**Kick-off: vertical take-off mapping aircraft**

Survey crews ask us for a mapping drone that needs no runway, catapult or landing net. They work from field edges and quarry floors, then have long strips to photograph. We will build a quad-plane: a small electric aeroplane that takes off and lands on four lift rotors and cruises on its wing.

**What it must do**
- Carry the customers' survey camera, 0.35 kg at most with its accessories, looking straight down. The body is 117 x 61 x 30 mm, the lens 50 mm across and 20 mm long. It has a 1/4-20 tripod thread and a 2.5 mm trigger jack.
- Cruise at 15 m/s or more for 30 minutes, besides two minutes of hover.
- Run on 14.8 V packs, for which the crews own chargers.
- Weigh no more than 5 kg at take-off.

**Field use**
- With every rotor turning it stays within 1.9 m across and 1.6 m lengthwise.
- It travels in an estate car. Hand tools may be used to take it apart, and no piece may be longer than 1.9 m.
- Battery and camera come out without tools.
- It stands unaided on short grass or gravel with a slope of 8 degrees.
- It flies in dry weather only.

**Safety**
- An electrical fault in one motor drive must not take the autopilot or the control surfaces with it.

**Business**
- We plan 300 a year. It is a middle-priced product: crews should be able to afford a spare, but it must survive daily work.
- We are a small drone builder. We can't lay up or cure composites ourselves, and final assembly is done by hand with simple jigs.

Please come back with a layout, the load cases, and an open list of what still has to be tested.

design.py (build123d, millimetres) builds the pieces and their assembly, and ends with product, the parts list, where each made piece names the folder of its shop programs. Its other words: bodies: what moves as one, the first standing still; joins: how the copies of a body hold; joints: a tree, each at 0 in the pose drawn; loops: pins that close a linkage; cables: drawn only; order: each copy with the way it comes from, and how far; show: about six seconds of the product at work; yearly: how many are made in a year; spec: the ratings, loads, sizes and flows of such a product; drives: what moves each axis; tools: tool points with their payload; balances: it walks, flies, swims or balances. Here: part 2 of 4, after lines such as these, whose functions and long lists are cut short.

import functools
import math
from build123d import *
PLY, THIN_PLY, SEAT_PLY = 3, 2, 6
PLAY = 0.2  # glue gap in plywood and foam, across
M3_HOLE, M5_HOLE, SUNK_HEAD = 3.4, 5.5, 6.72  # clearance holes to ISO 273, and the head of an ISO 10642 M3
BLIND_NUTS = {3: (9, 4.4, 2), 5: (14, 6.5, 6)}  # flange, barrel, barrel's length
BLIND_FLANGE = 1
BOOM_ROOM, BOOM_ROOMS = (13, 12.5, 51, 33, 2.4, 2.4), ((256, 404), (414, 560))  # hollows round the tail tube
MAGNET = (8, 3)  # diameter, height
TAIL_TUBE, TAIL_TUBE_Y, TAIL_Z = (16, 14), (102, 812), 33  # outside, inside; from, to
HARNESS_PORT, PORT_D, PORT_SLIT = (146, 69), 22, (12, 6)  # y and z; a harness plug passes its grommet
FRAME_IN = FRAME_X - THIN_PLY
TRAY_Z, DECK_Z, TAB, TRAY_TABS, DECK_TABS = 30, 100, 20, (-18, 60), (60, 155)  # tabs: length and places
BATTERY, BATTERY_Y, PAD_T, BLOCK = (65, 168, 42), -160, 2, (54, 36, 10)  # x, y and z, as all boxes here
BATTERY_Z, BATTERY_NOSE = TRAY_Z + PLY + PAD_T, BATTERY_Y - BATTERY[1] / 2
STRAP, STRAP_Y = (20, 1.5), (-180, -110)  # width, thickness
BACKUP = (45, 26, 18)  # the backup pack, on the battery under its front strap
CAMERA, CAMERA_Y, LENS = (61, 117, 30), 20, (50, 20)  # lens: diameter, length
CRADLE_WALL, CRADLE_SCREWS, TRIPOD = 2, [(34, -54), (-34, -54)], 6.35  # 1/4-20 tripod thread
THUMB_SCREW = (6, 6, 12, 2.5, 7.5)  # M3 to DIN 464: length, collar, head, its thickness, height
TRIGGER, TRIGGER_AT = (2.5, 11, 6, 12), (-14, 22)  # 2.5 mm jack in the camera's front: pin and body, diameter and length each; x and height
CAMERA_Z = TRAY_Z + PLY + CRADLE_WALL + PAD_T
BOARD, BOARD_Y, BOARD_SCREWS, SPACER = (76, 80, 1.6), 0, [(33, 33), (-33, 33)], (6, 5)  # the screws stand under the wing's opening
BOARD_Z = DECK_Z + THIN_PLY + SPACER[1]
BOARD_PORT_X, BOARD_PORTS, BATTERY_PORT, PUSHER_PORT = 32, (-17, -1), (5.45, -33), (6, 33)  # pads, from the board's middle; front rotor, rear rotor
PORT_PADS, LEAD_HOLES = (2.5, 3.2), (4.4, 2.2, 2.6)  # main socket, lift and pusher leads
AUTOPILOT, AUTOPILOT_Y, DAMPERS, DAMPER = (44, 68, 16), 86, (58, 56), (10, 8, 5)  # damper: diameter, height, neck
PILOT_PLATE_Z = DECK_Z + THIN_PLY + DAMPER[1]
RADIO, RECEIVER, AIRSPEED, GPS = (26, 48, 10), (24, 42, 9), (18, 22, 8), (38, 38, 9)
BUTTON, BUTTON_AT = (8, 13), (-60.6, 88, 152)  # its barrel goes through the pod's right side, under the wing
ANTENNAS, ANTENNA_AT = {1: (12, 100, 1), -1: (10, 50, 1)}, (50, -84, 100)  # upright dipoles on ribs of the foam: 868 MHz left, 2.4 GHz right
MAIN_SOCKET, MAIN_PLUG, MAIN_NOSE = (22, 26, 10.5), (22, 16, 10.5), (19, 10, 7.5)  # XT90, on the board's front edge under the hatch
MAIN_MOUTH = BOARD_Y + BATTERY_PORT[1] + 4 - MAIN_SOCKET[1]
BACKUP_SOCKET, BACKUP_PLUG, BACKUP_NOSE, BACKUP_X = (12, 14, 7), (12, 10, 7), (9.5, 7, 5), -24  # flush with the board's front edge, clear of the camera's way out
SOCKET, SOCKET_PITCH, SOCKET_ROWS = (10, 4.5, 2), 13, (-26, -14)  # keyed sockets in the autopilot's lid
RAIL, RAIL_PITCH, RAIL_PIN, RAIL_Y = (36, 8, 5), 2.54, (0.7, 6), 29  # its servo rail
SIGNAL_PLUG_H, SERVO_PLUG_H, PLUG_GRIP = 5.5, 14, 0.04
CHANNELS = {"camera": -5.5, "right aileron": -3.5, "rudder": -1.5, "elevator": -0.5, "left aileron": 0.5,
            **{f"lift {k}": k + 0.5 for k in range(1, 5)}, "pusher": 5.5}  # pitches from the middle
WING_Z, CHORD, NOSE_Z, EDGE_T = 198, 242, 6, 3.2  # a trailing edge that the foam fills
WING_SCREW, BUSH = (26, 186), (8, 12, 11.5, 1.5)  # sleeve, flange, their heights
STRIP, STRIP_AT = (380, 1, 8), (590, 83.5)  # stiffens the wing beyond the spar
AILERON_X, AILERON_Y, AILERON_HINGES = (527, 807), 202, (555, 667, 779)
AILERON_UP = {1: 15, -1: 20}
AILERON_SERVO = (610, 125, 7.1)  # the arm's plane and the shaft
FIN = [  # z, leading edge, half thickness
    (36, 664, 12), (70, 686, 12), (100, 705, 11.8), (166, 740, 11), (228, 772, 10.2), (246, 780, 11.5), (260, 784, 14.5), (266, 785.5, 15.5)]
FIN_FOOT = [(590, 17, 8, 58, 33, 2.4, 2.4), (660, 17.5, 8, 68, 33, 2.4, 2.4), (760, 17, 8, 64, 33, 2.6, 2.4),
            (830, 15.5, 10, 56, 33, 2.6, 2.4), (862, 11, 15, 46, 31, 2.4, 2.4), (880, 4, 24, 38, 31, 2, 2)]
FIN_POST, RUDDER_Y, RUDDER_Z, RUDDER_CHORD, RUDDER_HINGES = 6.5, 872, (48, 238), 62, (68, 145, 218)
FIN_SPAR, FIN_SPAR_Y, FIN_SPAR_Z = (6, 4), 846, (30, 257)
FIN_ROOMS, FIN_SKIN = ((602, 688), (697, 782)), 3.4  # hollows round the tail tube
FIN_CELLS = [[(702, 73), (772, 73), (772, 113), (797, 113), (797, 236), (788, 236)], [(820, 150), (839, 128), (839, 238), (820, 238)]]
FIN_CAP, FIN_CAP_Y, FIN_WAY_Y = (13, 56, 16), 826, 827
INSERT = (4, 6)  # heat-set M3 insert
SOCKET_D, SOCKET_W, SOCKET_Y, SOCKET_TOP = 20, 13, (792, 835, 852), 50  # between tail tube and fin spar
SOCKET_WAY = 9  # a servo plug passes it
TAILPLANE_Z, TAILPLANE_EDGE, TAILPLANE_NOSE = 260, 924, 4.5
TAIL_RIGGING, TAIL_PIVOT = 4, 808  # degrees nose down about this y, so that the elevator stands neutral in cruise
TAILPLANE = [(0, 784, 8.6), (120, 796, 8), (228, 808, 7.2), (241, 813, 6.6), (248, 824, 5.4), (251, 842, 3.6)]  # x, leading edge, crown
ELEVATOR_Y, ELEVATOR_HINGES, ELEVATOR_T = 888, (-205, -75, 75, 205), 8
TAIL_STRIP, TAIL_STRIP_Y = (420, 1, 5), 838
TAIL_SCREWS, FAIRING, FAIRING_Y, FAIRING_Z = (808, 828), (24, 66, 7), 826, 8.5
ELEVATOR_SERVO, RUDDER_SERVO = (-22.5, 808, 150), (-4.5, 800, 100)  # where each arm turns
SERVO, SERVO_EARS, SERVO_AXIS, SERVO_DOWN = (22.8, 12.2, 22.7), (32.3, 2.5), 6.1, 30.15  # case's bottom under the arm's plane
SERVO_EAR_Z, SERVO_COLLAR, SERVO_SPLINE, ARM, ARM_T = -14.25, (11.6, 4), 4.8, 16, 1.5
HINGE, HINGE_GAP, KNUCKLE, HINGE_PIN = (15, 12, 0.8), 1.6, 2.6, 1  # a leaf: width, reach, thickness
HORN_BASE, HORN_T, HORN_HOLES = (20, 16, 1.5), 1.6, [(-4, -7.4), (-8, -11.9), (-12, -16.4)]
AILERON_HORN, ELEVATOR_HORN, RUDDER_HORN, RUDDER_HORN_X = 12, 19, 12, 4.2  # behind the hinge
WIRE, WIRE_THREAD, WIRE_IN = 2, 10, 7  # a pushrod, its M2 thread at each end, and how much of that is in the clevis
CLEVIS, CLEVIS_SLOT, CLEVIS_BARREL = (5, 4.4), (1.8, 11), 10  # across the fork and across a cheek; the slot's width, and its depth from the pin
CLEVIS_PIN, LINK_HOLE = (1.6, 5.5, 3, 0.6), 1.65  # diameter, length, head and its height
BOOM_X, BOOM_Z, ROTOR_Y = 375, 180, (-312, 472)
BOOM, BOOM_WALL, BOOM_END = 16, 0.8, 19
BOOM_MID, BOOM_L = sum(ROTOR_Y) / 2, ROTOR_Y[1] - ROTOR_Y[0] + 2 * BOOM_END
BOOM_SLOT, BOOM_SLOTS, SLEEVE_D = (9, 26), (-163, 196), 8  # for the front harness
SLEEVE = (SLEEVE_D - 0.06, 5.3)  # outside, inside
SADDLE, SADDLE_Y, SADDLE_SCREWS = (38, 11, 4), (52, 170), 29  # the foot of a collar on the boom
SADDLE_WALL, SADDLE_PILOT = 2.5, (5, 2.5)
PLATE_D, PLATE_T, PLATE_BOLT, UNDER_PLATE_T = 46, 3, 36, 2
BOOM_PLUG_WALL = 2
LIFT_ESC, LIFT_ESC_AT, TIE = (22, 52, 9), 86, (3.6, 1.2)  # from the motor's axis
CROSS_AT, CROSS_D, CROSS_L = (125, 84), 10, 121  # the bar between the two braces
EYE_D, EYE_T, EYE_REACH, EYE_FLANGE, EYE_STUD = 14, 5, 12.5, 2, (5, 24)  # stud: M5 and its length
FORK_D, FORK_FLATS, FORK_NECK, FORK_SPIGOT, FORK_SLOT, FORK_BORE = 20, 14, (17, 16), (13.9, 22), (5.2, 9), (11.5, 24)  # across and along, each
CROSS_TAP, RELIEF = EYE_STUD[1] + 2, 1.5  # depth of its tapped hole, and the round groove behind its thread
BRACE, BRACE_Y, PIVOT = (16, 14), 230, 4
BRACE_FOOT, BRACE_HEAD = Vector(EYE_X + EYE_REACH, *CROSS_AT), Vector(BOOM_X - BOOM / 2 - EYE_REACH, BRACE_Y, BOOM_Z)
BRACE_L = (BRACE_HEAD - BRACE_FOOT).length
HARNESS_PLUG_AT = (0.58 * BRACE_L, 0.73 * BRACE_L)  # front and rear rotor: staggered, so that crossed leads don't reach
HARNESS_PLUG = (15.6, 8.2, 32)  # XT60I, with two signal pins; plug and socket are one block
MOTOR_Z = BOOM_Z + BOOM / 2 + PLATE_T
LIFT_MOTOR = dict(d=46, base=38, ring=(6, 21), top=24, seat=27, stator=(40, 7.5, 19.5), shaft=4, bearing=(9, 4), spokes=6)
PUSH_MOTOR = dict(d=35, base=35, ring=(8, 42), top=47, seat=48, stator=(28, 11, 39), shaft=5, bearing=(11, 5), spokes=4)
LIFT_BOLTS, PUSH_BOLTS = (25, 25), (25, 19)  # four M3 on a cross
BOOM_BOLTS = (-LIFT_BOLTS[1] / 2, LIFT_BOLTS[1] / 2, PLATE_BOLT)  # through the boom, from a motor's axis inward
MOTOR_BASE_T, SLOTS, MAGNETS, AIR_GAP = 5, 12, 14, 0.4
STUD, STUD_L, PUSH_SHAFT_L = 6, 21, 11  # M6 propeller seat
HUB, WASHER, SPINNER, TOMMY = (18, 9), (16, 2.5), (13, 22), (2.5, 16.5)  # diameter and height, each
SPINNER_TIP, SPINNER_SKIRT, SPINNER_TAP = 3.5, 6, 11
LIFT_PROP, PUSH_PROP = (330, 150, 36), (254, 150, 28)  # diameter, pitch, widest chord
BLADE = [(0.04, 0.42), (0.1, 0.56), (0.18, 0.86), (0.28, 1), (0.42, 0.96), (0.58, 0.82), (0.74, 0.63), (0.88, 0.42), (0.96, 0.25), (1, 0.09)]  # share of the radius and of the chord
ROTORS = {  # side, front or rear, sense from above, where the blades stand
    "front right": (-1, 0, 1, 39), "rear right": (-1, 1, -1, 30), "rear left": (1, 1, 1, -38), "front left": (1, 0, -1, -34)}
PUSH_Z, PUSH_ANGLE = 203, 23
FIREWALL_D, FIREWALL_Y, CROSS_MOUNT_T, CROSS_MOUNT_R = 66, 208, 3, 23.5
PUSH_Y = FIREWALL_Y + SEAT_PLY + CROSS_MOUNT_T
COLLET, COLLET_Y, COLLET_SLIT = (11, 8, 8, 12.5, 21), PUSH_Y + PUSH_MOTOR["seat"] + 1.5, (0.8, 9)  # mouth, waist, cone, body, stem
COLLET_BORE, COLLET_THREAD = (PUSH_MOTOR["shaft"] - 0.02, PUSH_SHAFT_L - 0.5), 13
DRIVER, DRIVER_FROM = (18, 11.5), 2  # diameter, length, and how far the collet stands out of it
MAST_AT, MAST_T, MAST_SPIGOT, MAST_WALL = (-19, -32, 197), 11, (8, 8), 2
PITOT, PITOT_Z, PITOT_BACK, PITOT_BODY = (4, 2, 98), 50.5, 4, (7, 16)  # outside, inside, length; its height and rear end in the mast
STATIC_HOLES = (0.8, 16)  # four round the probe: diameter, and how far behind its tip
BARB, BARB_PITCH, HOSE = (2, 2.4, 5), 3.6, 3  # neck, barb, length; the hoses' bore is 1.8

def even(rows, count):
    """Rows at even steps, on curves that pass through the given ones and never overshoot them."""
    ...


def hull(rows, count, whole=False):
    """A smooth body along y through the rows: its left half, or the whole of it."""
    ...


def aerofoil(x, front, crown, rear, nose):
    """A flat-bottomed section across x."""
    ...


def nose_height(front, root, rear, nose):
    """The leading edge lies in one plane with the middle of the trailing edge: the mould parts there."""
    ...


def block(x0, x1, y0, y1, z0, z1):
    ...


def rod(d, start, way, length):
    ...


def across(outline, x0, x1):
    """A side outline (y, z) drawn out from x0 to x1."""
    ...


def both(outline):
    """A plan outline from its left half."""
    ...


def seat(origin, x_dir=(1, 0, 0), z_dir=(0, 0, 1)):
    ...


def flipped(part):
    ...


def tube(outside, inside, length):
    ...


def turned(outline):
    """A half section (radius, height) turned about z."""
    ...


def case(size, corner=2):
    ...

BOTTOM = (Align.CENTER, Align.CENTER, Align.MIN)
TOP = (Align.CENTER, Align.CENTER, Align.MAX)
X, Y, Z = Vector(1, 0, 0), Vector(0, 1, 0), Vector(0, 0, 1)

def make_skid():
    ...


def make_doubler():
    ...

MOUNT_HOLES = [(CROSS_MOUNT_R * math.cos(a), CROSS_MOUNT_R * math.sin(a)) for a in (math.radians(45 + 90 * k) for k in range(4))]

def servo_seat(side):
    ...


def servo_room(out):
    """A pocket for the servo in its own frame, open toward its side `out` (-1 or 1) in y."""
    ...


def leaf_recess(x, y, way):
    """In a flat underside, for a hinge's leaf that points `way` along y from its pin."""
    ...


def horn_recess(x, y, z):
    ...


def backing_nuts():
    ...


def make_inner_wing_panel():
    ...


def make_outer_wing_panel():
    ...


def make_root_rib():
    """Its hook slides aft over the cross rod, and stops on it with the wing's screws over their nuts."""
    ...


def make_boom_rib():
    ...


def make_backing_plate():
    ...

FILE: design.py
def make_wing_bush():
    sleeve, flange, low, thick = BUSH
    return turned([(M5_HOLE / 2, 0), (sleeve / 2 - 0.3, 0), (sleeve / 2, 0.3), (sleeve / 2, low), (flange / 2, low), (flange / 2, low + thick), (M5_HOLE / 2, low + thick)])


def flap_section(x, chord, thick):
    """Behind a hinge on the underside; the nose leans back, to let it rise."""
    return Wire.make_polygon([(x, HINGE_GAP, 0), (x, chord, 0), (x, chord, EDGE_T), (x, HINGE_GAP + 3.5, thick), (x, HINGE_GAP, 3.6)])


@functools.cache
def make_aileron_left():
    with BuildPart() as aileron:
        add(Solid.make_loft([flap_section(x, CHORD - AILERON_Y, thick) for x, thick in zip(AILERON_X, (10.2, 8.8))], ruled=True))
        add([leaf_recess(x, 0, 1) for x in AILERON_HINGES], mode=Mode.SUBTRACT)
        add(horn_recess(AILERON_SERVO[0], AILERON_HORN, HINGE[2]), mode=Mode.SUBTRACT)
    return aileron.part


def make_aileron_right():
    return flipped(make_aileron_left())


# ================================================================ tail
def fin_section(z, front, half):
    rear = RUDDER_Y - HINGE_GAP
    at = lambda s, x: Vector(x, front + s * (rear - front), z)
    flank = Edge.make_bezier(at(0, 0), at(0.002, 0.85 * half), at(0.25, 1.2 * half), at(0.65, 1.12 * half), at(1, FIN_POST))
    return Wire([flank, Edge.make_line(at(1, FIN_POST), at(1, 0)), Edge.make_line(at(1, 0), at(0, 0))])


ELEVATOR_SERVO_SEAT, RUDDER_SERVO_SEAT = seat(ELEVATOR_SERVO, -Z, -X), seat(RUDDER_SERVO, Y, Z)


TAIL_AT = Pos(0, TAIL_PIVOT, TAILPLANE_Z) * Rot(TAIL_RIGGING, 0, 0) * Pos(0, -TAIL_PIVOT, 0)
TAIL_UP = Plane(TAIL_AT).z_dir


def fin_cap_block(grow=0.0):
    y0, y1, low = FIN_CAP_Y - FIN_CAP[1] / 2 - grow, FIN_CAP_Y + FIN_CAP[1] / 2 + grow, -FIN_CAP[2] - grow
    return across([(y0, low), (y1, low), (y1 - 3, 9 * grow), (y0 + 3, 9 * grow)], -FIN_CAP[0] / 2 - grow, FIN_CAP[0] / 2 + grow).moved(TAIL_AT)


@functools.cache
def fin_skin():
    with BuildPart() as skin:
        add(Solid.make_loft([fin_section(*row) for row in even(FIN, 20)]))
        split(bisect_by=Plane(TAIL_AT), keep=Keep.BOTTOM)
        add(hull(FIN_FOOT, 16))
    return skin.part


def fin_way():
    """For the two servos' leads."""
    (_, ey, ez), (_, ry, rz) = ELEVATOR_SERVO, RUDDER_SERVO
    return across([(FIN_WAY_Y - 6, 45), (FIN_WAY_Y + 5, 45), (FIN_WAY_Y + 5, ez - 32), (ey + 5, ez - 16), (ey + 5, ez - 5), (ey - 5, ez - 5), (ey - 5, ez - 22),
                   (FIN_WAY_Y - 5, ez - 38), (FIN_WAY_Y - 5, rz - 21), (ry + 5, rz - 21), (ry + 5, rz - 31), (FIN_WAY_Y - 12, rz - 31)], -1, 4.5)


@functools.cache
def fin_half():
    g = PLAY / 2
    with BuildPart() as cells:
        add([across(outline, -1, 20) for outline in FIN_CELLS])
        add(fin_skin().moved(Pos(-FIN_SKIN, 0, 0)), mode=Mode.INTERSECT)
    with BuildPart() as fin:
        add(fin_skin())
        for cut in (
            cells.part,
            [hull([(y, *BOOM_ROOM) for y in ends], 2) for ends in FIN_ROOMS],
            rod(TAIL_TUBE[0] + PLAY, (0, FIN_FOOT[0][0] - 1, TAIL_Z), Y, SOCKET_Y[0] - FIN_FOOT[0][0] + 2),
            rod(SOCKET_D + PLAY, (0, SOCKET_Y[0] - g, TAIL_Z), Y, SOCKET_Y[1] - SOCKET_Y[0] + PLAY),
            block(-1, SOCKET_W / 2 + g, TAIL_TUBE_Y[1] + 3 - g, SOCKET_Y[2] + g, TAIL_Z - 7 - g, SOCKET_TOP + g),
            rod(FIN_SPAR[0] + PLAY, (0, FIN_SPAR_Y, TAIL_Z), Z, FIN_SPAR_Z[1] - TAIL_Z),
            fin_cap_block(g),
            [block(-1, HINGE[2] / 2, RUDDER_Y - HINGE[1] - PLAY, RUDDER_Y, z - HINGE[0] / 2 - PLAY, z + HINGE[0] / 2 + PLAY) for z in RUDDER_HINGES],
            fin_way(),
            *(room.moved(RUDDER_SERVO_SEAT) for room in servo_room(1)),
        ):
            add(cut, mode=Mode.SUBTRACT)
    return fin.part


def elevator_servo_room():
    mid = SERVO_AXIS - SERVO[0] / 2
    return [block(mid - length / 2 - PLAY, mid + length / 2 + PLAY, -SERVO[1] / 2 - PLAY / 2, SERVO[1] / 2 + PLAY / 2, low, 0).moved(ELEVATOR_SERVO_SEAT)
            for length, low in ((SERVO[0], -SERVO_DOWN), (SERVO_EARS[0], SERVO_EAR_Z))]


def make_fin_left():
    with BuildPart() as fin:
        add(fin_half())
        add(elevator_servo_room()[0], mode=Mode.SUBTRACT)
    return fin.part


def make_fin_right():
    with BuildPart() as fin:
        add(fin_half().mirror(Plane.YZ))
        for room in elevator_servo_room() + [r.moved(RUDDER_SERVO_SEAT) for r in servo_room(1)]:
            add(room, mode=Mode.SUBTRACT)
    return fin.part


def make_fin_socket():
    """Ties the fin spar to the tail tube, and lets the leads out."""
    (y0, y1, y2), tube_end = SOCKET_Y, TAIL_TUBE_Y[1]
    with BuildPart() as socket:
        add(rod(SOCKET_D, (0, y0, TAIL_Z), Y, y1 - y0))
        add(block(-SOCKET_W / 2, SOCKET_W / 2, tube_end + 3, y2, TAIL_Z - 7, SOCKET_TOP))
        add(rod(TAIL_TUBE[0] + PLAY, (0, y0, TAIL_Z), Y, tube_end - y0), mode=Mode.SUBTRACT)
        add(block(-SOCKET_WAY / 2, SOCKET_WAY / 2, y0 + 10, FIN_WAY_Y + 6, TAIL_Z - 4, TAIL_Z + 5), mode=Mode.SUBTRACT)
        add(block(-SOCKET_WAY / 2, SOCKET_WAY / 2, tube_end + 5, FIN_WAY_Y + 6, TAIL_Z, SOCKET_TOP), mode=Mode.SUBTRACT)
        add(rod(FIN_SPAR[0] + PLAY, (0, FIN_SPAR_Y, FIN_SPAR_Z[0]), Z, 30), mode=Mode.SUBTRACT)
    return socket.part


def make_fin_cap():
    """Dovetailed between the fin's halves; the tailplane is screwed to it."""
    low = TAILPLANE_Z - FIN_CAP[2]
    with BuildPart() as cap:
        add(fin_cap_block())
        add(rod(FIN_SPAR[0] + PLAY, (0, FIN_SPAR_Y, FIN_SPAR_Z[1]), -Z, FIN_SPAR_Z[1] - low), mode=Mode.SUBTRACT)
        add([rod(INSERT[0], Y * y, -Z, INSERT[1] + 2).moved(TAIL_AT) for y in TAIL_SCREWS], mode=Mode.SUBTRACT)
        add(block(2 - FIN_CAP[0] / 2, FIN_CAP[0] / 2 - 2, TAIL_SCREWS[0] - 6, FIN_SPAR_Y - 7, -FIN_CAP[2], -INSERT[1] - 4).moved(TAIL_AT), mode=Mode.SUBTRACT)
    return cap.part


def rudder_slots():
    return [block(-0.55, 0.55, 0, HINGE[1] + PLAY, z - HINGE[0] / 2 - PLAY, z + HINGE[0] / 2 + PLAY) for z in RUDDER_HINGES]


def make_rudder():
    low, high = RUDDER_Z
    with BuildPart() as rudder:
        with BuildSketch(Plane.XY.offset(low)):
            Polygon(*both([(3.6, HINGE_GAP), (FIN_POST - 0.3, HINGE_GAP + 3.4), (EDGE_T / 2, RUDDER_CHORD)]), align=None)
        extrude(amount=high - low)
        add(across([(8, low - 1), (RUDDER_CHORD + 1, low - 1), (RUDDER_CHORD + 1, low + 6)], -9, 9), mode=Mode.SUBTRACT)  # ground clearance
        add(rudder_slots(), mode=Mode.SUBTRACT)
        add(horn_recess(0, RUDDER_HORN, 0).moved(seat((-RUDDER_HORN_X, 0, RUDDER_SERVO[2]), -Z, X)), mode=Mode.SUBTRACT)
    return rudder.part


def fairing_plan(grow=0.0):
    with BuildSketch() as plan:
        with Locations((0, FAIRING_Y)):
            SlotOverall(FAIRING[1] + grow, FAIRING[0] + grow, rotation=90)
    return plan.sketch


def make_tailplane():
    root = TAILPLANE[0][1]
    with BuildPart() as tail:
        add(Solid.make_loft([aerofoil(x, front, crown, TAILPLANE_EDGE, nose_height(front, root, TAILPLANE_EDGE, TAILPLANE_NOSE))
                             for x, front, crown in even(TAILPLANE, 26)]))
        mirror(about=Plane.YZ)
        add(block(-300, 300, ELEVATOR_Y - HINGE_GAP, 1000, -1, 30), mode=Mode.SUBTRACT)
        add([leaf_recess(x, ELEVATOR_Y, -1) for x in ELEVATOR_HINGES], mode=Mode.SUBTRACT)
        add(block(-TAIL_STRIP[0] / 2 - 1, TAIL_STRIP[0] / 2 + 1, TAIL_STRIP_Y - 0.6, TAIL_STRIP_Y + 0.6, -1, TAIL_STRIP[2]), mode=Mode.SUBTRACT)
        extrude(fairing_plan(0.4).moved(Pos(0, 0, FAIRING_Z)), amount=10, mode=Mode.SUBTRACT)
        add([rod(7 + PLAY, (0, y, -1), Z, 20) for y in TAIL_SCREWS], mode=Mode.SUBTRACT)
    return tail.part


def make_tail_fairing():
    """Spreads the two screws' load; its sleeves stand on the fin cap."""
    with BuildPart() as fairing:
        extrude(fairing_plan().moved(Pos(0, 0, FAIRING_Z)), amount=FAIRING[2])
        fillet(fairing.edges().group_by(Axis.Z)[-1], FAIRING[2] - 1.5)
        with Locations(*((0, y, 0) for y in TAIL_SCREWS)):
            Cylinder(3.5, FAIRING_Z, align=BOTTOM)
        with Locations(*((0, y, FAIRING_Z + FAIRING[2]) for y in TAIL_SCREWS)):
            CounterBoreHole(M3_HOLE / 2, 3.1, FAIRING[2] - 2)
    return fairing.part


def make_elevator():
    half, chord = TAILPLANE[-1][0], TAILPLANE_EDGE - ELEVATOR_Y
    with BuildPart() as elevator:
        add(Solid.make_loft([flap_section(x, chord, thick) for x, thick in ((-half, 6.4), (0, ELEVATOR_T), (half, 6.4))], ruled=True))
        with BuildSketch(Plane.XY.offset(-1)) as plan:
            with Locations((0, chord / 2 - 5)):
                RectangleRounded(2 * half - 1, chord + 9.8, 6)
        extrude(amount=20, mode=Mode.INTERSECT)
        add([leaf_recess(x, 0, 1) for x in ELEVATOR_HINGES], mode=Mode.SUBTRACT)
        add(horn_recess(ELEVATOR_SERVO[0], ELEVATOR_HORN, HINGE[2]), mode=Mode.SUBTRACT)
    return elevator.part


# ================================================================ linkages
def make_horn(drilled=True):
    (w, length, thick), (y, z) = HORN_BASE, HORN_HOLES[-1]
    with BuildPart() as horn:
        with BuildSketch(Plane.YZ):
            with Locations((0, -thick / 2)):
                Rectangle(length, thick)
        extrude(amount=w / 2, both=True, taper=0.6)
        with BuildSketch(Plane.YZ) as blade:
            Polygon((-length / 2 + 1, -thick / 2), (-length / 2 + 1, -4.5), (y - 4.5, z), (y + 0.5, z - 4.5), (length / 2 - 0.5, -thick / 2), align=None)
            fillet([v for v in blade.vertices() if v.Y < z + 1], 2)
            if drilled:
                with Locations(*HORN_HOLES):
                    Circle(LINK_HOLE / 2, mode=Mode.SUBTRACT)
        extrude(amount=HORN_T / 2, both=True)
    return horn.part


WIRE_FROM = CLEVIS_SLOT[1] + CLEVIS_BARREL - WIRE_IN  # from a clevis pin to the rod's end


def linkage(servo, pin, horn, hole, up=0):
    """Places of a servo, its arm, the pushrod with its clevises and the horn; the arm stands parallel to the horn's lever."""
    shaft, out, surface = servo.position, Plane(servo).z_dir, pin * Rot(up, 0, 0)
    eye = (surface * horn * Pos(0, *HORN_HOLES[hole])).position
    lever = eye - surface.position
    lever = (lever - out * lever.dot(out)).normalized()
    tip = shaft + lever * ARM
    along = (eye - tip).normalized()
    return dict(servo=servo, arm=seat(shaft, lever, out), horn=surface * horn, pin=pin, surface=surface, tip=tip, eye=eye, out=out, lever=lever, along=along,
                clevises=(seat(tip, along, out), seat(eye, -along, out)), rod=seat(tip + along * WIRE_FROM, out, along), length=(eye - tip).length - 2 * WIRE_FROM)


LINKS = {
    **{name: linkage(Pos(0, 0, WING_Z) * servo_seat(side), Pos(0, AILERON_Y, WING_Z + HINGE[2] / 2), Pos(side * AILERON_SERVO[0], AILERON_HORN, HINGE[2] / 2),
                     2, AILERON_UP[side]) for name, side in (("left aileron", 1), ("right aileron", -1))},
    "elevator": linkage(ELEVATOR_SERVO_SEAT, TAIL_AT * Pos(0, ELEVATOR_Y, HINGE[2] / 2), Pos(ELEVATOR_SERVO[0], ELEVATOR_HORN, HINGE[2] / 2), 1),
    "rudder": linkage(RUDDER_SERVO_SEAT, Pos(0, RUDDER_Y, 0), seat((-RUDDER_HORN_X, RUDDER_HORN, RUDDER_SERVO[2]), -Z, X), 2),
}
PUSHRODS = {"Aileron pushrod": "left aileron", "Elevator pushrod": "elevator", "Rudder pushrod": "rudder"}


def pushrod(name):
    """Straight, and threaded at both ends: half a turn of a clevis sets the surface by 0.7 degrees."""
    return tube(WIRE, 0, LINKS[PUSHRODS[name]]["length"])


def make_aileron_pushrod():
    return pushrod("Aileron pushrod")


def make_elevator_pushrod():
    return pushrod("Elevator pushrod")


def make_rudder_pushrod():
    return pushrod("Rudder pushrod")


# ================================================================ booms and braces
def boom_holes():
    """Upright holes: y from the boom's middle, and diameter."""
    bolts = [y + way * reach for y, way in zip(ROTOR_Y, (1, -1)) for reach in BOOM_BOLTS]
    return sorted((y - BOOM_MID, M3_HOLE) for y in bolts)


def make_boom():
    with BuildPart() as boom:
        with BuildSketch(Plane.XZ):
            Rectangle(BOOM, BOOM)
            Rectangle(BOOM - 2 * BOOM_WALL, BOOM - 2 * BOOM_WALL, mode=Mode.SUBTRACT)
        extrude(amount=BOOM_L / 2, both=True)
        for y, d in boom_holes():
            with Locations((0, y, 0)):
                Hole(d / 2)
        add(rod(SLEEVE_D, (-BOOM, BRACE_Y - BOOM_MID, 0), X, 2 * BOOM), mode=Mode.SUBTRACT)
        with BuildSketch():
            with Locations(*((0, y - BOOM_MID) for y in BOOM_SLOTS)):
                SlotOverall(BOOM_SLOT[1], BOOM_SLOT[0], rotation=90)
        extrude(amount=-BOOM, mode=Mode.SUBTRACT)
    return boom.part


def make_boom_sleeve():
    """Bonded through the boom, so that the eye bolt's nut can't crush it."""
    r, bore = (d / 2 for d in SLEEVE)
    return turned([(bore, 0), (r, 0), (r, BOOM - 0.4), (r - 0.4, BOOM), (bore, BOOM)])


def make_boom_plug():
    """Bonded into a boom's end, so that the motor's screws clamp through solid."""
    side, wall = BOOM - 2 * BOOM_WALL - PLAY, BOOM_PLUG_WALL
    first = wall / 2 - BOOM_END
    with BuildPart() as plug:
        with BuildSketch() as plan:
            with Locations((0, first), (0, PLATE_BOLT)):
                Rectangle(side, wall)
            with Locations((0, (first + PLATE_BOLT) / 2)):
                Rectangle(wall, PLATE_BOLT - first)
            with Locations(*((0, y) for y in BOOM_BOLTS)):
                Circle(M3_HOLE / 2 + wall)
            fillet([v for v in plan.vertices() if abs(v.X) < side / 2 - 1], wall / 4)
            with Locations(*((0, y) for y in BOOM_BOLTS)):
                Circle(M3_HOLE / 2, mode=Mode.SUBTRACT)
        extrude(amount=side / 2, both=True, taper=0.6)
    return plug.part


def make_saddle(drilled=True):
    """A collar, bonded on the boom in a jig; its foot lies under z = 0, and its pilot finds the backing plate."""
    (width, length, foot), (pilot, high), axis, outer = SADDLE, SADDLE_PILOT, BOOM_Z - WING_Z, BOOM + 2 * SADDLE_WALL
    web = -axis - BOOM / 2 - SADDLE_WALL - foot
    with BuildPart() as saddle:
        with BuildSketch(Plane.XZ):
            with Locations((0, -foot / 2)):
                RectangleRounded(width, foot, 1)
            with Locations((0, (axis - outer / 2) / 2)):
                RectangleRounded(outer, outer / 2 - axis, 2.5)
            with Locations((0, axis)):
                Rectangle(BOOM + PLAY, BOOM + PLAY, mode=Mode.SUBTRACT)
            with Locations((0, -foot - web / 2)):
                RectangleRounded(BOOM, web, 1, mode=Mode.SUBTRACT)
        extrude(amount=length / 2, both=True, taper=0.6)
        with Locations((0, 0, -1)):
            Cylinder(pilot / 2, high + 1, align=BOTTOM)
        chamfer(saddle.faces().sort_by(Axis.Z)[-1].edges(), 1)
        if drilled:
            with GridLocations(SADDLE_SCREWS, 0, 2, 1):
                Cylinder(M3_HOLE / 2, 3 * foot, mode=Mode.SUBTRACT)
    return saddle.part


def bolt_cross(pitch):
    return [(pitch[0] / 2, 0), (-pitch[0] / 2, 0), (0, pitch[1] / 2), (0, -pitch[1] / 2)]


def make_motor_plate():
    with BuildPart() as plate:
        with BuildSketch() as plan:
            Circle(PLATE_D / 2)
            with Locations((0, PLATE_BOLT / 2)):
                SlotCenterToCenter(PLATE_BOLT, BOOM - 2, rotation=90)
            fillet([v for v in plan.vertices() if 10 < v.Y < PLATE_D / 2], 6)
            with Locations(*bolt_cross(LIFT_BOLTS), (0, PLATE_BOLT)):
                Circle(M3_HOLE / 2, mode=Mode.SUBTRACT)
            Circle(4.5, mode=Mode.SUBTRACT)
            with PolarLocations(15, 4, 45):
                Circle(4.5, mode=Mode.SUBTRACT)  # cooling air
        extrude(amount=PLATE_T)
    return plate.part


def make_under_plate():
    first = BOOM_BOLTS[0]
    with BuildPart() as plate:
        with BuildSketch():
            with Locations((0, (PLATE_BOLT + first) / 2)):
                RectangleRounded(BOOM, PLATE_BOLT - first + 12, 4)
            with Locations(*((0, y) for y in BOOM_BOLTS)):
                Circle(M3_HOLE / 2, mode=Mode.SUBTRACT)
        extrude(amount=UNDER_PLATE_T)
    return plate.part


def make_cross_member():
    with BuildPart() as bar:
        Cylinder(CROSS_D / 2, CROSS_L)
        chamfer(bar.edges().filter_by(GeomType.CIRCLE), 0.5)
        for way in (Z, -Z):
            add(rod(EYE_STUD[0], way * (CROSS_L / 2), -way, CROSS_TAP), mode=Mode.SUBTRACT)
            add(rod(EYE_STUD[0] - 0.8, way * (CROSS_L / 2), -way, CROSS_TAP + 4), mode=Mode.SUBTRACT)
    return bar.part


def make_brace_eye():
    """An eye bolt: the flange seats on z = 0, the eye's hole lies along x."""
    r, (d, length) = EYE_D / 2, EYE_STUD
    with BuildPart() as eye:
        with BuildSketch(Plane.XZ):
            with BuildLine():
                Polyline((0, EYE_REACH + r), (0, -length), (d / 2 - 0.5, -length), (d / 2, 0.5 - length), (d / 2, -RELIEF))
                ThreePointArc((d / 2, -RELIEF), (d / 2 - 0.5, -RELIEF / 2), (d / 2, 0))
                Polyline((d / 2, 0), (r, 0), (r, EYE_REACH))
                RadiusArc((r, EYE_REACH), (0, EYE_REACH + r), -r)
            make_face()
        revolve(axis=Axis.Z)
        add([block(side * EYE_T / 2, side * 10, -10, 10, EYE_FLANGE, 30) for side in (1, -1)], mode=Mode.SUBTRACT)
        add(rod(PIVOT + 0.1, (-10, 0, EYE_REACH), X, 20), mode=Mode.SUBTRACT)
    return eye.part


def make_brace_fork():
    """The bolt lies along x through the origin; the spigot points down, into the brace."""
    r, (neck, reach), (spigot, length), (bore, depth) = FORK_D / 2, FORK_NECK, FORK_SPIGOT, FORK_BORE
    end = -reach - length
    with BuildPart() as fork:
        with BuildSketch(Plane.XZ):
            with BuildLine():
                Polyline((0, r), (0, end + depth), (bore / 2, end + depth), (bore / 2, end), (spigot / 2 - 0.5, end), (spigot / 2, end + 0.5),
                         (spigot / 2, -reach), (neck / 2, -reach), (r, -3), (r, 0))
                RadiusArc((r, 0), (0, r), -r)
            make_face()
        revolve(axis=Axis.Z)
        add(block(-FORK_SLOT[0] / 2, FORK_SLOT[0] / 2, -20, 20, -FORK_SLOT[1], 20), mode=Mode.SUBTRACT)
        add([block(side * FORK_FLATS / 2, side * 20, -20, 20, -FORK_SLOT[1], 20) for side in (1, -1)], mode=Mode.SUBTRACT)
        add(rod(PIVOT + 0.1, (-20, 0, 0), X, 40), mode=Mode.SUBTRACT)
    return fork.part


def brace_frame(side):
    """Foot, head, the way along the brace and the bolts' axis, which points forward and up."""
    foot, head = (Vector(side * p.X, p.Y, p.Z) for p in (BRACE_FOOT, BRACE_HEAD))
    along = (head - foot).normalized()
    return foot, head, along, X.cross(along).normalized()


# ================================================================ propeller seats
def spinner_arc():
    """The ogive between the skirt and the round tip: its radius, and where it meets the tip."""
    r, rise = SPINNER[0] / 2, SPINNER[1] - SPINNER_TIP - SPINNER_SKIRT
    big = (rise ** 2 + r ** 2 - SPINNER_TIP ** 2) / (2 * (r - SPINNER_TIP))
    share = big / (big - SPINNER_TIP)
    return big, ((r - big) * (1 - share), SPINNER_SKIRT + rise * share)


def make_spinner_nut():
    r, (big, meet) = SPINNER[0] / 2, spinner_arc()
    with BuildPart() as nut:
        with BuildSketch(Plane.XZ):
            with BuildLine():
                Polyline((0, SPINNER[1]), (0, SPINNER_TAP + 2), (STUD / 2 - 0.5, SPINNER_TAP + 2), (STUD / 2 - 0.5, SPINNER_TAP),
                         (STUD / 2, SPINNER_TAP), (STUD / 2, 0), (r, 0), (r, SPINNER_SKIRT))
                RadiusArc((r, SPINNER_SKIRT), meet, -big)
                RadiusArc(meet, (0, SPINNER[1]), -SPINNER_TIP)
            make_face()
        revolve(axis=Axis.Z)
        add(rod(TOMMY[0], (0, -10, TOMMY[1]), Y, 20), mode=Mode.SUBTRACT)  # for a tommy bar
    return nut.part


def make_left_hand_spinner_nut():
    """For the rotors that turn clockwise, whose drag would undo a right-hand thread."""
    return make_spinner_nut()


def make_propeller_washer():
    r, thick = WASHER[0] / 2, WASHER[1]
    return turned([(STUD / 2 + 0.1, 0), (r, 0), (r, thick - 1), (r - 1, thick), (STUD / 2 + 0.1, thick)])


def make_collet():
    """The nut draws its slit cone into the drive washer, and so shuts it on the shaft."""
    mouth, waist, cone, body, stem = COLLET
    bore, depth = COLLET_BORE
    with BuildPart() as collet:
        add(turned([(bore / 2, 0), (mouth / 2, 0), (waist / 2, cone), (waist / 2, body), (STUD / 2, body), (STUD / 2, body + stem - 0.5),
                    (STUD / 2 - 0.5, body + stem), (0, body + stem), (0, depth), (bore / 2, depth)]))
        Box(COLLET_SLIT[0], 2 * mouth, COLLET_SLIT[1], align=BOTTOM, mode=Mode.SUBTRACT)
    return collet.part


def driver_taper():
    """The drive washer's seat for the collet: across its lip, across its bore, and its depth."""
    mouth, waist, cone, *_ = COLLET
    taper = (mouth - waist) / cone
    lip, bore = mouth - taper * DRIVER_FROM, waist + 0.2
    return lip, bore, (lip - bore) / taper


def make_drive_washer():
    (lip, bore, depth), (d, length) = driver_taper(), DRIVER
    return turned([(lip / 2, 0), (lip / 2 + 1.5, 0), (d / 2, length - 4), (d / 2, length), (bore / 2, length), (bore / 2, depth)])


def make_cross_mount():
    with BuildPart() as mount:
        with BuildSketch():
            Circle(PUSH_MOTOR["base"] / 2)
            for turn in (45, -45):
                SlotCenterToCenter(2 * CROSS_MOUNT_R, 10, rotation=turn)
            with Locations(*MOUNT_HOLES):
                Circle(M3_HOLE / 2, mode=Mode.SUBTRACT)
            Circle(4, mode=Mode.SUBTRACT)
        extrude(amount=CROSS_MOUNT_T)
        with Locations(Plane.XY.reverse()):
            with Locations(*bolt_cross(PUSH_BOLTS)):
                CounterSinkHole(M3_HOLE / 2, SUNK_HEAD / 2, CROSS_MOUNT_T, 90)
    return mount.part


# ================================================================ bought: motors and propellers
def motor_base(m, bolts):
    """Foot and bearing tube."""
    od, width = m["bearing"]
    top = m["stator"][2] + 1
    with BuildPart() as base:
        add(turned([(od / 2, 0), (m["base"] / 2, 0), (m["base"] / 2, MOTOR_BASE_T), (od / 2 + 2, MOTOR_BASE_T), (od / 2 + 2, top), (od / 2, top),
                    (od / 2, top - width), (od / 2 - 1, top - width), (od / 2 - 1, 2 + width), (od / 2, 2 + width)]))
        with Locations(*bolt_cross(bolts)):
            Cylinder(1.5, MOTOR_BASE_T, align=BOTTOM, mode=Mode.SUBTRACT)
        with PolarLocations(m["base"] / 2 - 5.5, 4, 45):
            Cylinder(3, MOTOR_BASE_T, align=BOTTOM, mode=Mode.SUBTRACT)
    return base.part


def motor_stator(m):
    d, low, high = m["stator"]
    with BuildPart() as stack:
        with BuildSketch(Plane.XY.offset(low)):
            Circle(d / 2)
            Circle(d / 2 - 1.2, mode=Mode.SUBTRACT)
            with PolarLocations(d / 2, SLOTS, 180 / SLOTS):
                Rectangle(4, 1.8, mode=Mode.SUBTRACT)
            with PolarLocations(d / 4, SLOTS):
                Rectangle(d / 2 - 1, d / 20)
            Circle(d / 4 + 1.5)
            Circle(m["bearing"][0] / 2 + 2, mode=Mode.SUBTRACT)
        extrude(amount=high - low)
    return stack.part


def motor_windings(m):
    """A coil on each tooth, and the ring of wire that links them."""
    d, low, high = m["stator"]
    start, end = d / 4 + 1.7, d / 2 - 1.5
    with BuildPart() as coils:
        for k in range(SLOTS):
            with BuildSketch(Plane((0, 0, (low + high) / 2), Y, X).rotated((0, 0, 360 * k / SLOTS)).offset(start)):
                RectangleRounded(0.46 * start, high - low + 3.4, 0.2 * start)
                Rectangle(d / 20, high - low, mode=Mode.SUBTRACT)
            extrude(amount=end - start)
        add(tube(2 * start + 1.6, 2 * start - 1.6, 1).moved(Pos(0, 0, low - 1.3)))
    return coils.part


def motor_bearing(m):
    od, width = m["bearing"]
    r, bore = od / 2, m["shaft"] / 2 + 0.02
    return turned([(bore, 0), (bore + 0.7, 0), (bore + 0.7, 0.3), (r - 0.7, 0.3), (r - 0.7, 0), (r, 0), (r, width), (r - 0.7, width),
                   (r - 0.7, width - 0.3), (bore + 0.7, width - 0.3), (bore + 0.7, width), (bore, width)])


def motor_ring(m):
    """The steel ring with its magnets."""
    (low, high), inside = m["ring"], m["stator"][0] / 2 + AIR_GAP
    with BuildPart() as ring:
        add(tube(m["d"], m["d"] - 2.4, high - low).moved(Pos(0, 0, low)))
        with BuildSketch(Plane.XY.offset(m["stator"][1])):
            Circle(m["d"] / 2 - 0.5)
            Circle(inside, mode=Mode.SUBTRACT)
            with PolarLocations(inside, MAGNETS):
                Rectangle(m["d"] - 2.6 - 2 * inside, 2, mode=Mode.SUBTRACT)
        extrude(amount=m["stator"][2] - m["stator"][1])
    return ring.part

def motor_bell(m, stud):
    """The spoked top; a lift motor's carries the propeller's knurled seat and stud."""
    r, low, top, bore = m["d"] / 2, m["ring"][1], m["top"], m["shaft"] / 2
    hub = [(7, m["seat"]), (STUD / 2, m["seat"]), (STUD / 2, m["seat"] + STUD_L), (0, m["seat"] + STUD_L), (0, m["seat"] - 2), (bore, m["seat"] - 2)] if stud \
        else [(7, m["seat"]), (bore, m["seat"])]
    with BuildPart() as bell:
        add(turned([(bore, m["stator"][2] + 1.1), (bore + 0.7, m["stator"][2] + 1.1), (bore + 0.7, top - 1.5), (r - 2.5, top - 1.5), (r - 1.5, low),
                    (r, low), (r, low + 1), (r - 1.5, top), (7, top), *hub]))
        with BuildSketch(Plane.XY.offset(low)) as vents:
            Circle(r - 3)
            Circle(8.5, mode=Mode.SUBTRACT)
            with PolarLocations(r / 2, m["spokes"]):
                Rectangle(r, 3.4, mode=Mode.SUBTRACT)
            fillet(vents.vertices(), 1.2)
        extrude(amount=top - low + 1, mode=Mode.SUBTRACT)
    return bell.part


def motor_shaft(m, top):
    """With its retaining clip under the lower bearing."""
    r = m["shaft"] / 2
    return turned([(0, 0.5), (r, 0.5), (r, 1.3), (r + 1.2, 1.3), (r + 1.2, 1.9), (r, 1.9), (r, top), (0, top)])


def propeller(size, hand):
    """Two blades on x; hand 1 lifts toward +z when it turns anticlockwise."""
    d, pitch, widest = size
    sections = []
    for share, width in even([(100 * s, w) for s, w in BLADE], 16):
        r, chord = share * d / 200, width * widest
        twist = min(math.atan(pitch / (2 * math.pi * r)), math.radians(24)) * min(1, r / 26)
        thick = max(0.085 * chord, 0.5) + 5 * max(0, 1 - share / 22) ** 1.5
        lead = min(0.5 * chord, chord - 0.3 * widest * (1 - share / 100) - 1) if share < 18 else 0.74 * chord - 0.1 * widest * (1 - (share / 100) ** 2)
        at = lambda s, h: Vector(r, hand * ((lead - s * chord) * math.cos(twist) - h * thick * math.sin(twist)),
                                 HUB[1] / 2 + (lead - s * chord) * math.sin(twist) + h * thick * math.cos(twist))
        sections.append(Wire([Edge.make_bezier(at(0, 0), at(0, 0.8), at(0.5, 1), at(1, 0)), Edge.make_bezier(at(1, 0), at(0.5, -0.3), at(0, -0.6), at(0, 0))]))
    blade = Solid.make_loft(sections)
    with BuildPart() as prop:
        Cylinder(HUB[0] / 2, HUB[1], align=BOTTOM)
        add([blade, blade.rotate(Axis.Z, 180)])
        Hole(STUD / 2 + 0.05)
    return prop.part


# ================================================================ bought: servos, hinges and equipment
def make_servo_case():
    """The output turns about z; its arm lies on z = 0."""
    mid, top = SERVO_AXIS - SERVO[0] / 2, SERVO[2] - SERVO_DOWN
    with BuildPart() as servo:
        add(case(SERVO, 0.6).moved(Pos(mid, 0, -SERVO_DOWN)))
        with BuildSketch(Plane.XY.offset(SERVO_EAR_Z)):
            with Locations((mid, 0)):
                RectangleRounded(SERVO_EARS[0], SERVO[1], 1)
                with GridLocations(SERVO_EARS[0] - 4.5, 0, 2, 1):
                    Circle(1, mode=Mode.SUBTRACT)
        extrude(amount=SERVO_EARS[1])
        with BuildSketch(Plane.XY.offset(top)):
            Circle(SERVO_COLLAR[0] / 2)
            with Locations((-6.6, 0)):
                Circle(2.8)
        extrude(amount=SERVO_COLLAR[1])
        with Locations((0, 0, top)):
            Cylinder(SERVO_SPLINE / 2 + 0.05, SERVO_COLLAR[1], align=BOTTOM, mode=Mode.SUBTRACT)
    return servo.part


def make_servo_arm():
    top = SERVO[2] - SERVO_DOWN
    with BuildPart() as arm:
        add(turned([(0, top + 0.1), (SERVO_SPLINE / 2, top + 0.1), (SERVO_SPLINE / 2, top + SERVO_COLLAR[1] + 0.2), (3.6, top + SERVO_COLLAR[1] + 0.2),
                    (3.6, ARM_T / 2), (1.8, ARM_T / 2), (1.8, ARM_T / 2 + 1), (0, ARM_T / 2 + 1)]))
        with BuildSketch():
            with Locations((ARM / 2, 0)):
                SlotCenterToCenter(ARM, 4.8)
            with Locations((ARM, 0), (ARM - 4, 0), (ARM - 8, 0)):
                Circle(LINK_HOLE / 2, mode=Mode.SUBTRACT)
        extrude(amount=ARM_T / 2, both=True)
    return arm.part


def make_hinge_leaf():
    """The fixed leaf, with two knuckles and the pin, which lies along x."""
    w, reach, thick = HINGE
    with BuildPart() as leaf:
        add(block(-w / 2, w / 2, -reach, 0, -thick / 2, thick / 2))
        add(rod(KNUCKLE, X * (-w / 2), X, w))
        Box(w / 2 + 0.2, 2 * HINGE_GAP, 2 * KNUCKLE, mode=Mode.SUBTRACT)
        add(rod(HINGE_PIN, X * (-w / 2), X, w))
    return leaf.part


def make_hinge_flap():
    w, reach, thick = HINGE
    with BuildPart() as leaf:
        add(block(-w / 2, w / 2, HINGE_GAP, reach, -thick / 2, thick / 2))
        add(block(-w / 4, w / 4, 0, reach, -thick / 2, thick / 2))
        add(rod(KNUCKLE, X * (-w / 4), X, w / 2))
        add(rod(HINGE_PIN + 0.1, X * -w, X, 2 * w), mode=Mode.SUBTRACT)
    return leaf.part


def make_clevis():
    """Its pin lies along z, and its barrel points along x."""
    (fork, cheek), (slot, depth) = CLEVIS, CLEVIS_SLOT
    with BuildPart() as clevis:
        with BuildSketch():
            with Locations((depth / 2, 0)):
                SlotCenterToCenter(depth, cheek)
            Circle(CLEVIS_PIN[0] / 2 - PLUG_GRIP / 2, mode=Mode.SUBTRACT)
        extrude(amount=fork / 2, both=True)
        add(rod(cheek - 0.4, X * depth, X, CLEVIS_BARREL))
        add(block(-cheek, depth, -cheek, cheek, -slot / 2, slot / 2), mode=Mode.SUBTRACT)
        add(rod(WIRE, X * depth, X, CLEVIS_BARREL), mode=Mode.SUBTRACT)
    return clevis.part


def make_clevis_pin():
    d, length, head, high = CLEVIS_PIN
    return turned([(0, -length), (d / 2 - 0.3, -length), (d / 2, 0.3 - length), (d / 2, 0), (head / 2, 0), (head / 2, high), (0, high)])


def barb():
    """A hose nipple, standing on z = 0."""
    neck, ridge, length = BARB
    return turned([(0.5, 0), (neck / 2, 0), (neck / 2, length - 2), (ridge / 2, length - 2), (neck / 2 - 0.2, length), (0.5, length)])


def make_pitot_tube():
    """Its tip points up. The bore leads the total pressure to one nipple, and the jacket round it the static pressure to the other."""
    (d, bore, length), (body, shoulder), (hole, behind) = PITOT, PITOT_BODY, STATIC_HOLES
    with BuildPart() as probe:
        add(turned([(0, 0), (body / 2, 0), (body / 2, shoulder), (d / 2, shoulder), (d / 2, length), (bore / 2, length), (bore / 2, shoulder), (0, shoulder)]))
        fillet(probe.edges().group_by(Axis.Z)[-1].sort_by(SortBy.RADIUS)[-1], 0.8)
        add([rod(hole, Z * (length - behind) + way * (d / 2 - 0.5), way, 1) for way in (X, Y, -X, -Y)], mode=Mode.SUBTRACT)  # the jacket isn't drawn
        add([barb().moved(seat(X * (way * BARB_PITCH / 2), X, -Z)) for way in (1, -1)])
    return probe.part


def make_airspeed_sensor():
    with BuildPart() as sensor:
        add(case(AIRSPEED))
        add([barb().moved(Pos(way * BARB_PITCH / 2, 0, AIRSPEED[2])) for way in (1, -1)])
    return sensor.part


def connector_socket(size, nose):
    """Its mouth lies on y = 0 and faces forward."""
    with BuildPart() as socket:
        Box(*size, align=(Align.CENTER, Align.MIN, Align.CENTER))
        fillet(socket.edges().filter_by(Axis.Y), 0.8)
        add(connector_nose(nose), mode=Mode.SUBTRACT)
    return socket.part


def connector_nose(nose, grow=0.0):
    """Two bevelled corners key it."""
    with BuildPart() as key:
        Box(nose[0] + grow, nose[1], nose[2], align=(Align.CENTER, Align.MIN, Align.CENTER))
        chamfer(key.edges().filter_by(Axis.Y).group_by(Axis.X)[0], 2)
    return key.part


def connector_plug(size, nose):
    with BuildPart() as plug:
        Box(*size, align=(Align.CENTER, Align.MAX, Align.CENTER))
        fillet(plug.edges().filter_by(Axis.Y), 0.8)
        add(connector_nose(nose, PLUG_GRIP))
    return plug.part


def make_main_socket():
    """Its two legs are soldered through the board."""
    with BuildPart() as socket:
        add(connector_socket(MAIN_SOCKET, MAIN_NOSE))
        with Locations(*both([(BATTERY_PORT[0], BOARD_Y + BATTERY_PORT[1] - MAIN_MOUTH)])):
            Cylinder((LEAD_HOLES[0] - PLAY) / 2, MAIN_SOCKET[2] / 2 + BOARD[2] + 1, align=TOP)
    return socket.part


def make_trigger_plug():
    pin, reach, body, length = TRIGGER
    return turned([(0, -reach), ((pin + PLUG_GRIP) / 2, -reach), ((pin + PLUG_GRIP) / 2, 0), (body / 2, 0), (body / 2, length - 3), (body / 2 - 1, length), (0, length)])


def make_camera():
    with BuildPart() as camera:
        add(case(CAMERA, 4))
        add(turned([(0, 0), (LENS[0] / 2, 0), (LENS[0] / 2, -8), (20, -8), (20, -LENS[1]), (11, -LENS[1]), (10, 2 - LENS[1]), (0, 1 - LENS[1])]))
        add(rod(TRIPOD, (CAMERA[0] / 2, 0, CAMERA[2] / 2), -X, 7), mode=Mode.SUBTRACT)
        add(rod(TRIGGER[0], (TRIGGER_AT[0], -CAMERA[1] / 2, TRIGGER_AT[1]), Y, TRIGGER[1] + 1), mode=Mode.SUBTRACT)
    return camera.part


def make_autopilot():
    with BuildPart() as unit:
        add(case(AUTOPILOT, 4))
        with Locations((0, RAIL_Y, AUTOPILOT[2])):
            Box(*RAIL, align=TOP, mode=Mode.SUBTRACT)
            with GridLocations(RAIL_PITCH, 0, 12, 1):
                Box(*RAIL_PIN, RAIL[2], align=TOP)
        with Locations(*((k * SOCKET_PITCH, y, AUTOPILOT[2]) for k in (-1, 0, 1) for y in SOCKET_ROWS)):
            Box(*SOCKET, align=TOP, mode=Mode.SUBTRACT)
    return unit.part


def make_controller(size):
    """A sleeved board."""
    with BuildPart() as unit:
        Box(*size, align=BOTTOM)
        fillet(unit.edges(), 2)
    return unit.part


def make_arming_button():
    r, length = BUTTON[0] / 2, BUTTON[1]
    return turned([(0, -length), (r, -length), (r, 0), (r + 1.5, 0), (r + 1, 1), (r - 1, 1), (r - 1, 2.2), (0, 2.5)])


def make_signal_plug():
    with BuildPart() as plug:
        Box(SOCKET[0] + PLUG_GRIP, SOCKET[1], SIGNAL_PLUG_H, align=BOTTOM)
        with Locations((0, SOCKET[1] / 2, SOCKET[2] + 0.5)):
            Box(4, 1.6, SIGNAL_PLUG_H - SOCKET[2] - 0.5, align=BOTTOM)  # the latch
    return plug.part


def make_servo_plug():
    with BuildPart() as plug:
        Box(RAIL_PITCH - 0.1, RAIL[1], SERVO_PLUG_H, align=BOTTOM)
        Box(RAIL_PIN[0] - PLUG_GRIP, RAIL_PIN[1], RAIL[2], align=BOTTOM, mode=Mode.SUBTRACT)
    return plug.part


def make_damper():
    d, height, neck = DAMPER
    lower = [(0, -THIN_PLY - 1.5), (neck / 2 - 0.5, -THIN_PLY - 1.5), (neck / 2 + 0.6, -THIN_PLY), (neck / 2, -THIN_PLY), (neck / 2, 0), (d / 2 - 1, 0), (d / 2, 2)]
    return turned([*lower, *((r, height - z) for r, z in reversed(lower))])


def band(corners, width, thick, head=0):
    """A strap or tie drawn tight round an outline (x, z), along y."""
    with BuildPart() as strap:
        with BuildSketch(Plane.XZ):
            Polygon(*corners, align=None)
            offset(amount=thick)
            Polygon(*corners, align=None, mode=Mode.SUBTRACT)
        extrude(amount=width / 2, both=True)
        if head:
            with Locations((corners[0][0] - head, 0, corners[0][1] - thick / 2)):
                Box(head, width + 2, head - 1, align=TOP)
    return strap.part


def make_brace_tie():
    """Round the brace and the two harnesses."""
    with BuildPart() as tie:
        for grow, mode in ((TIE[1], Mode.ADD), (0, Mode.SUBTRACT)):
            with BuildSketch():
                Circle(BRACE[0] / 2 + grow)
                with Locations((BRACE[0] / 2 + 1.5, 0)):
                    RectangleRounded(7 + 2 * grow, 11 + 2 * grow, 2.5 + grow)
            extrude(amount=TIE[0] / 2, both=True, mode=mode)
        with Locations((BRACE[0] / 2 + 7.5, 0, 0)):
            Box(4, 5, TIE[0] + 2)  # the ratchet
    return tie.part


def make_plug_wrap():
    """Round the brace, one harness's plug and the other harness."""
    r, (width, thick, _) = BRACE[0] / 2, HARNESS_PLUG
    with BuildPart() as wrap:
        for grow, mode in ((STRAP[1], Mode.ADD), (0, Mode.SUBTRACT)):
            with BuildSketch():
                Circle(r + grow)
                with Locations(((r + width) / 2, (thick - 5.2) / 2)):
                    Rectangle(r + width + 2 * grow, thick + 5.2 + 2 * grow)
            extrude(amount=STRAP[0] / 2, both=True, mode=mode)
    return wrap.part


def make_slot_grommet():
    """The boom's wall lies over z = 0, between its lips."""
    width, length = BOOM_SLOT
    with BuildPart() as grommet:
        for z, grow, thick in ((-1, 2.4, 1), (0, 0, BOOM_WALL), (BOOM_WALL, 0.8, 0.8)):
            with BuildSketch(Plane.XY.offset(z)):
                SlotOverall(length + grow, width + grow, rotation=90)
                SlotOverall(length - 2, width - 2, rotation=90, mode=Mode.SUBTRACT)
            extrude(amount=thick)
    return grommet.part


def make_grommet():
    """Its slit membrane gives way to a harness plug and closes round the two leads."""
    r = PORT_D / 2
    with BuildPart() as grommet:
        add(turned([(0, 8.7), (r - 1.2, 8.7), (r - 1.2, 0), (r, 0), (r, 8), (r + 1.5, 8), (r + 1.5, 9.5), (0, 9.5)]))
        with BuildSketch():
            SlotOverall(*PORT_SLIT, rotation=90)
        extrude(amount=10, mode=Mode.SUBTRACT)
    return grommet.part


# ================================================================ bought: fasteners
def screw(d, length, head, height, style="cap"):
    r, h = d / 2, head / 2
    crown = {"cap": [(r, 0), (h, 0), (h, height - 0.3), (h - 0.3, height), (0, height)],
             "round": [(r, 0), (h, 0), (h, 0.3 * height), (0.8 * h, 0.75 * height), (0.5 * h, height), (0, height)],
             "sunk": [(r, -height), (h, 0), (0, 0)]}[style]
    top = crown[-1][1]
    with BuildPart() as piece:
        add(turned([(0, -length), (r - 0.12 * d, -length), (r, 0.12 * d - length), *crown]))
        with BuildSketch(Plane.XY.offset(top)):
            RegularPolygon(0.4 * d if style == "cap" else 0.33 * d, 6, major_radius=False)
        extrude(amount=-0.55 * height, mode=Mode.SUBTRACT)
    return piece.part


def make_thumb_screw():
    length, collar, head, disc, height = THUMB_SCREW
    with BuildPart() as piece:
        add(turned([(0, -length), (1.2, -length), (1.5, 0.3 - length), (1.5, 0), (collar / 2, 0), (collar / 2, height - disc),
                    (head / 2, height - disc), (head / 2, height), (0, height)]))
        with Locations((0, 0, height - disc / 2)), PolarLocations(head / 2, 34):
            Box(0.6, 0.6, disc, rotation=(0, 0, 45), mode=Mode.SUBTRACT)  # the knurl
    return piece.part


def lock_nut(d, flats, steel, height):
    with BuildPart() as nut:
        with BuildSketch():
            RegularPolygon(flats / 2, 6, major_radius=False)
        extrude(amount=steel)
        Cylinder(0.46 * flats, height, align=BOTTOM)
        Hole(d / 2)
    return nut.part


def make_insert():
    return turned([(1.5, 0), (1.5, -INSERT[1]), (INSERT[0] / 2, -INSERT[1]), (INSERT[0] / 2, 0)])


def blind_nut(d):
    """Its flange lies under z = 0, its barrel stands in the plywood."""
    # the prongs that keep it from turning are left off
    flange, barrel, length = BLIND_NUTS[d]
    return turned([(d / 2, -BLIND_FLANGE), (flange / 2, -BLIND_FLANGE), (flange / 2, 0), (barrel / 2, 0), (barrel / 2, length), (d / 2, length)])


# ================================================================ places
SIDES = (1, -1)  # left, right
WING_AT, UPSIDE_DOWN = Pos(0, 0, WING_Z), Rot(0, 180, 0)
MOTORS = [Pos(side * BOOM_X, ROTOR_Y[end], MOTOR_Z) * Rot(0, 0, 180 * end) for side, end, *_ in ROTORS.values()]  # y points along the boom, inward
SPINS = [Pos(at.position) * Rot(0, 0, rotor[3]) for at, rotor in zip(MOTORS, ROTORS.values())]
PUSHER = seat((0, PUSH_Y, PUSH_Z), X, Y)
PUSH_SPIN = PUSHER * Rot(0, 0, 90 - PUSH_ANGLE)
PUSH_HUB = COLLET_Y - PUSH_Y + DRIVER_FROM + DRIVER[1]
PROP_SEATS = [at * Pos(0, 0, LIFT_MOTOR["seat"]) for at in SPINS] + [PUSH_SPIN * Pos(0, 0, PUSH_HUB)]
UNDER_BOOM = -PLATE_T - BOOM
BRACES = [brace_frame(side) for side in SIDES]
PIVOTS = [pivot for foot, head, along, bolt in BRACES for pivot in ((foot, along, bolt), (head, -along, -bolt))]  # the outer bolts go in from below
EYES = [seat(at - X * math.copysign(EYE_REACH, way.X), bolt, X * way.X) for at, way, bolt in PIVOTS]
SADDLES = [Pos(side * BOOM_X, y, WING_Z) for side in SIDES for y in SADDLE_Y]
SADDLE_BOLTS = [(side * BOOM_X + dx, y) for side in SIDES for dx, y in backing_nuts()]
HINGES = [(name, Pos(side * x, 0, 0)) for name, side in (("left aileron", 1), ("right aileron", -1)) for x in AILERON_HINGES] \
    + [("elevator", Pos(x, 0, 0)) for x in ELEVATOR_HINGES] + [("rudder", seat((0, 0, z), -Z, X)) for z in RUDDER_HINGES]
PILOT_TOP = PILOT_PLATE_Z + THIN_PLY + AUTOPILOT[2]
SOCKETS = {name: Vector(k * SOCKET_PITCH, AUTOPILOT_Y + y, PILOT_TOP - SOCKET[2])
           for y, row in zip(SOCKET_ROWS, (("receiver", "airspeed", "button"), ("satellites", "power", "radio"))) for k, name in enumerate(row, -1)}
PINS = {name: Vector(k * RAIL_PITCH, AUTOPILOT_Y + RAIL_Y, PILOT_TOP - RAIL[2]) for name, k in CHANNELS.items()}
MAIN_AT = Vector(0, MAIN_MOUTH, BOARD_Z + BOARD[2] + MAIN_SOCKET[2] / 2)
BACKUP_AT = Vector(BACKUP_X, BOARD_Y - BOARD[1] / 2, BOARD_Z + BOARD[2] + BACKUP_SOCKET[2] / 2)
TRIGGER_SOCKET = Vector(TRIGGER_AT[0], CAMERA_Y - CAMERA[1] / 2, CAMERA_Z + TRIGGER_AT[1])
PITOT_AT = Vector(MAST_AT) + (0, PITOT_BACK, PITOT_Z)
HARNESS_SIDE = 48  # degrees from the brace's far side toward its upper edge


def side_wall(side, at):
    """On the inner face of a doubler."""
    return seat((side * FRAME_IN, *at), Z * side, X * -side)


def harness_way(side):
    """From a brace's axis toward its harnesses."""
    _, _, along, bolt = brace_frame(side)
    a = math.radians(HARNESS_SIDE)
    return -bolt * math.cos(a) + bolt.cross(along) * (side * math.sin(a))


def on_brace(side, reach):
    """So far from a brace's foot: z along it, x toward its harnesses."""
    foot, _, along, _ = brace_frame(side)
    return seat(foot + along * reach, harness_way(side), along)


def lane(side, end):
    """Which of a brace's two harnesses lies toward its y."""
    return side * (2 * end - 1)


def plug_station(side, end):
    """On a brace, where one of its harnesses parts: y points to that harness's side."""
    return on_brace(side, HARNESS_PLUG_AT[end]) * Rot(0 if lane(side, end) > 0 else 180, 0, 0)


def harness_plug_seat(side, end):
    width, thick, length = HARNESS_PLUG
    return on_brace(side, HARNESS_PLUG_AT[end]) * Pos((BRACE[0] + width) / 2, lane(side, end) * thick / 2, -length / 2)


def antenna_seat(side):
    x, y, z = ANTENNA_AT
    return seat((side * x, y, z), Y, X * -side)


if __name__ == "__main__":
    doubler, skid, root_rib, boom_rib, backing, bush = make_doubler(), make_skid(), make_root_rib(), make_boom_rib(), make_backing_plate(), make_wing_bush()
    inner_panel, outer_panel, horn, aileron_rod = make_inner_wing_panel(), make_outer_wing_panel(), make_horn(), make_aileron_pushrod()
    boom, saddle, motor_plate, under_plate = make_boom(), make_saddle(), make_motor_plate(), make_under_plate()
    eye, fork, spinner, prop_washer = make_brace_eye(), make_brace_fork(), make_spinner_nut(), make_propeller_washer()
    servo, servo_arm, leaf, flap = make_servo_case(), make_servo_arm(), make_hinge_leaf(), make_hinge_flap()
    lift_base, lift_stator, lift_coils = motor_base(LIFT_MOTOR, LIFT_BOLTS), motor_stator(LIFT_MOTOR), motor_windings(LIFT_MOTOR)
    lift_bearing, lift_ring, lift_bell = motor_bearing(LIFT_MOTOR), motor_ring(LIFT_MOTOR), motor_bell(LIFT_MOTOR, True)
    lift_shaft, push_bearing = motor_shaft(LIFT_MOTOR, LIFT_MOTOR["seat"] - 2), motor_bearing(PUSH_MOTOR)
    prop_ccw, prop_cw, lift_esc = propeller(LIFT_PROP, 1), propeller(LIFT_PROP, -1), make_controller(LIFT_ESC)
    brace, brace_tie, grommet, damper = tube(*BRACE, BRACE_L - 2 * FORK_NECK[1]), make_brace_tie(), make_grommet(), make_damper()
    strip, magnet, spacer, insert = case(STRIP, 0.2), tube(MAGNET[0], 0, MAGNET[1]), tube(SPACER[0], 3.2, SPACER[1]), make_insert()
    strap = band(both([(BATTERY[0] / 2, TRAY_Z), (BATTERY[0] / 2, BATTERY_Z + BATTERY[2])]), *STRAP)
    front_strap = band(both([(BATTERY[0] / 2, TRAY_Z), (BATTERY[0] / 2, BATTERY_Z + BATTERY[2]), (BACKUP[0] / 2, BATTERY_Z + BATTERY[2] + BACKUP[2])]), *STRAP)
    esc_tie = band(both([(LIFT_ESC[0] / 2, -LIFT_ESC[2]), (LIFT_ESC[0] / 2, 0), (BOOM / 2, BOOM)]), *TIE, head=5)
    thumb_screw, m3x8, m3x25, m3x30, m4x20 = make_thumb_screw(), screw(3, 8, 5.5, 3), screw(3, 25, 5.5, 3), screw(3, 30, 5.5, 3), screw(4, 20, 7, 4)
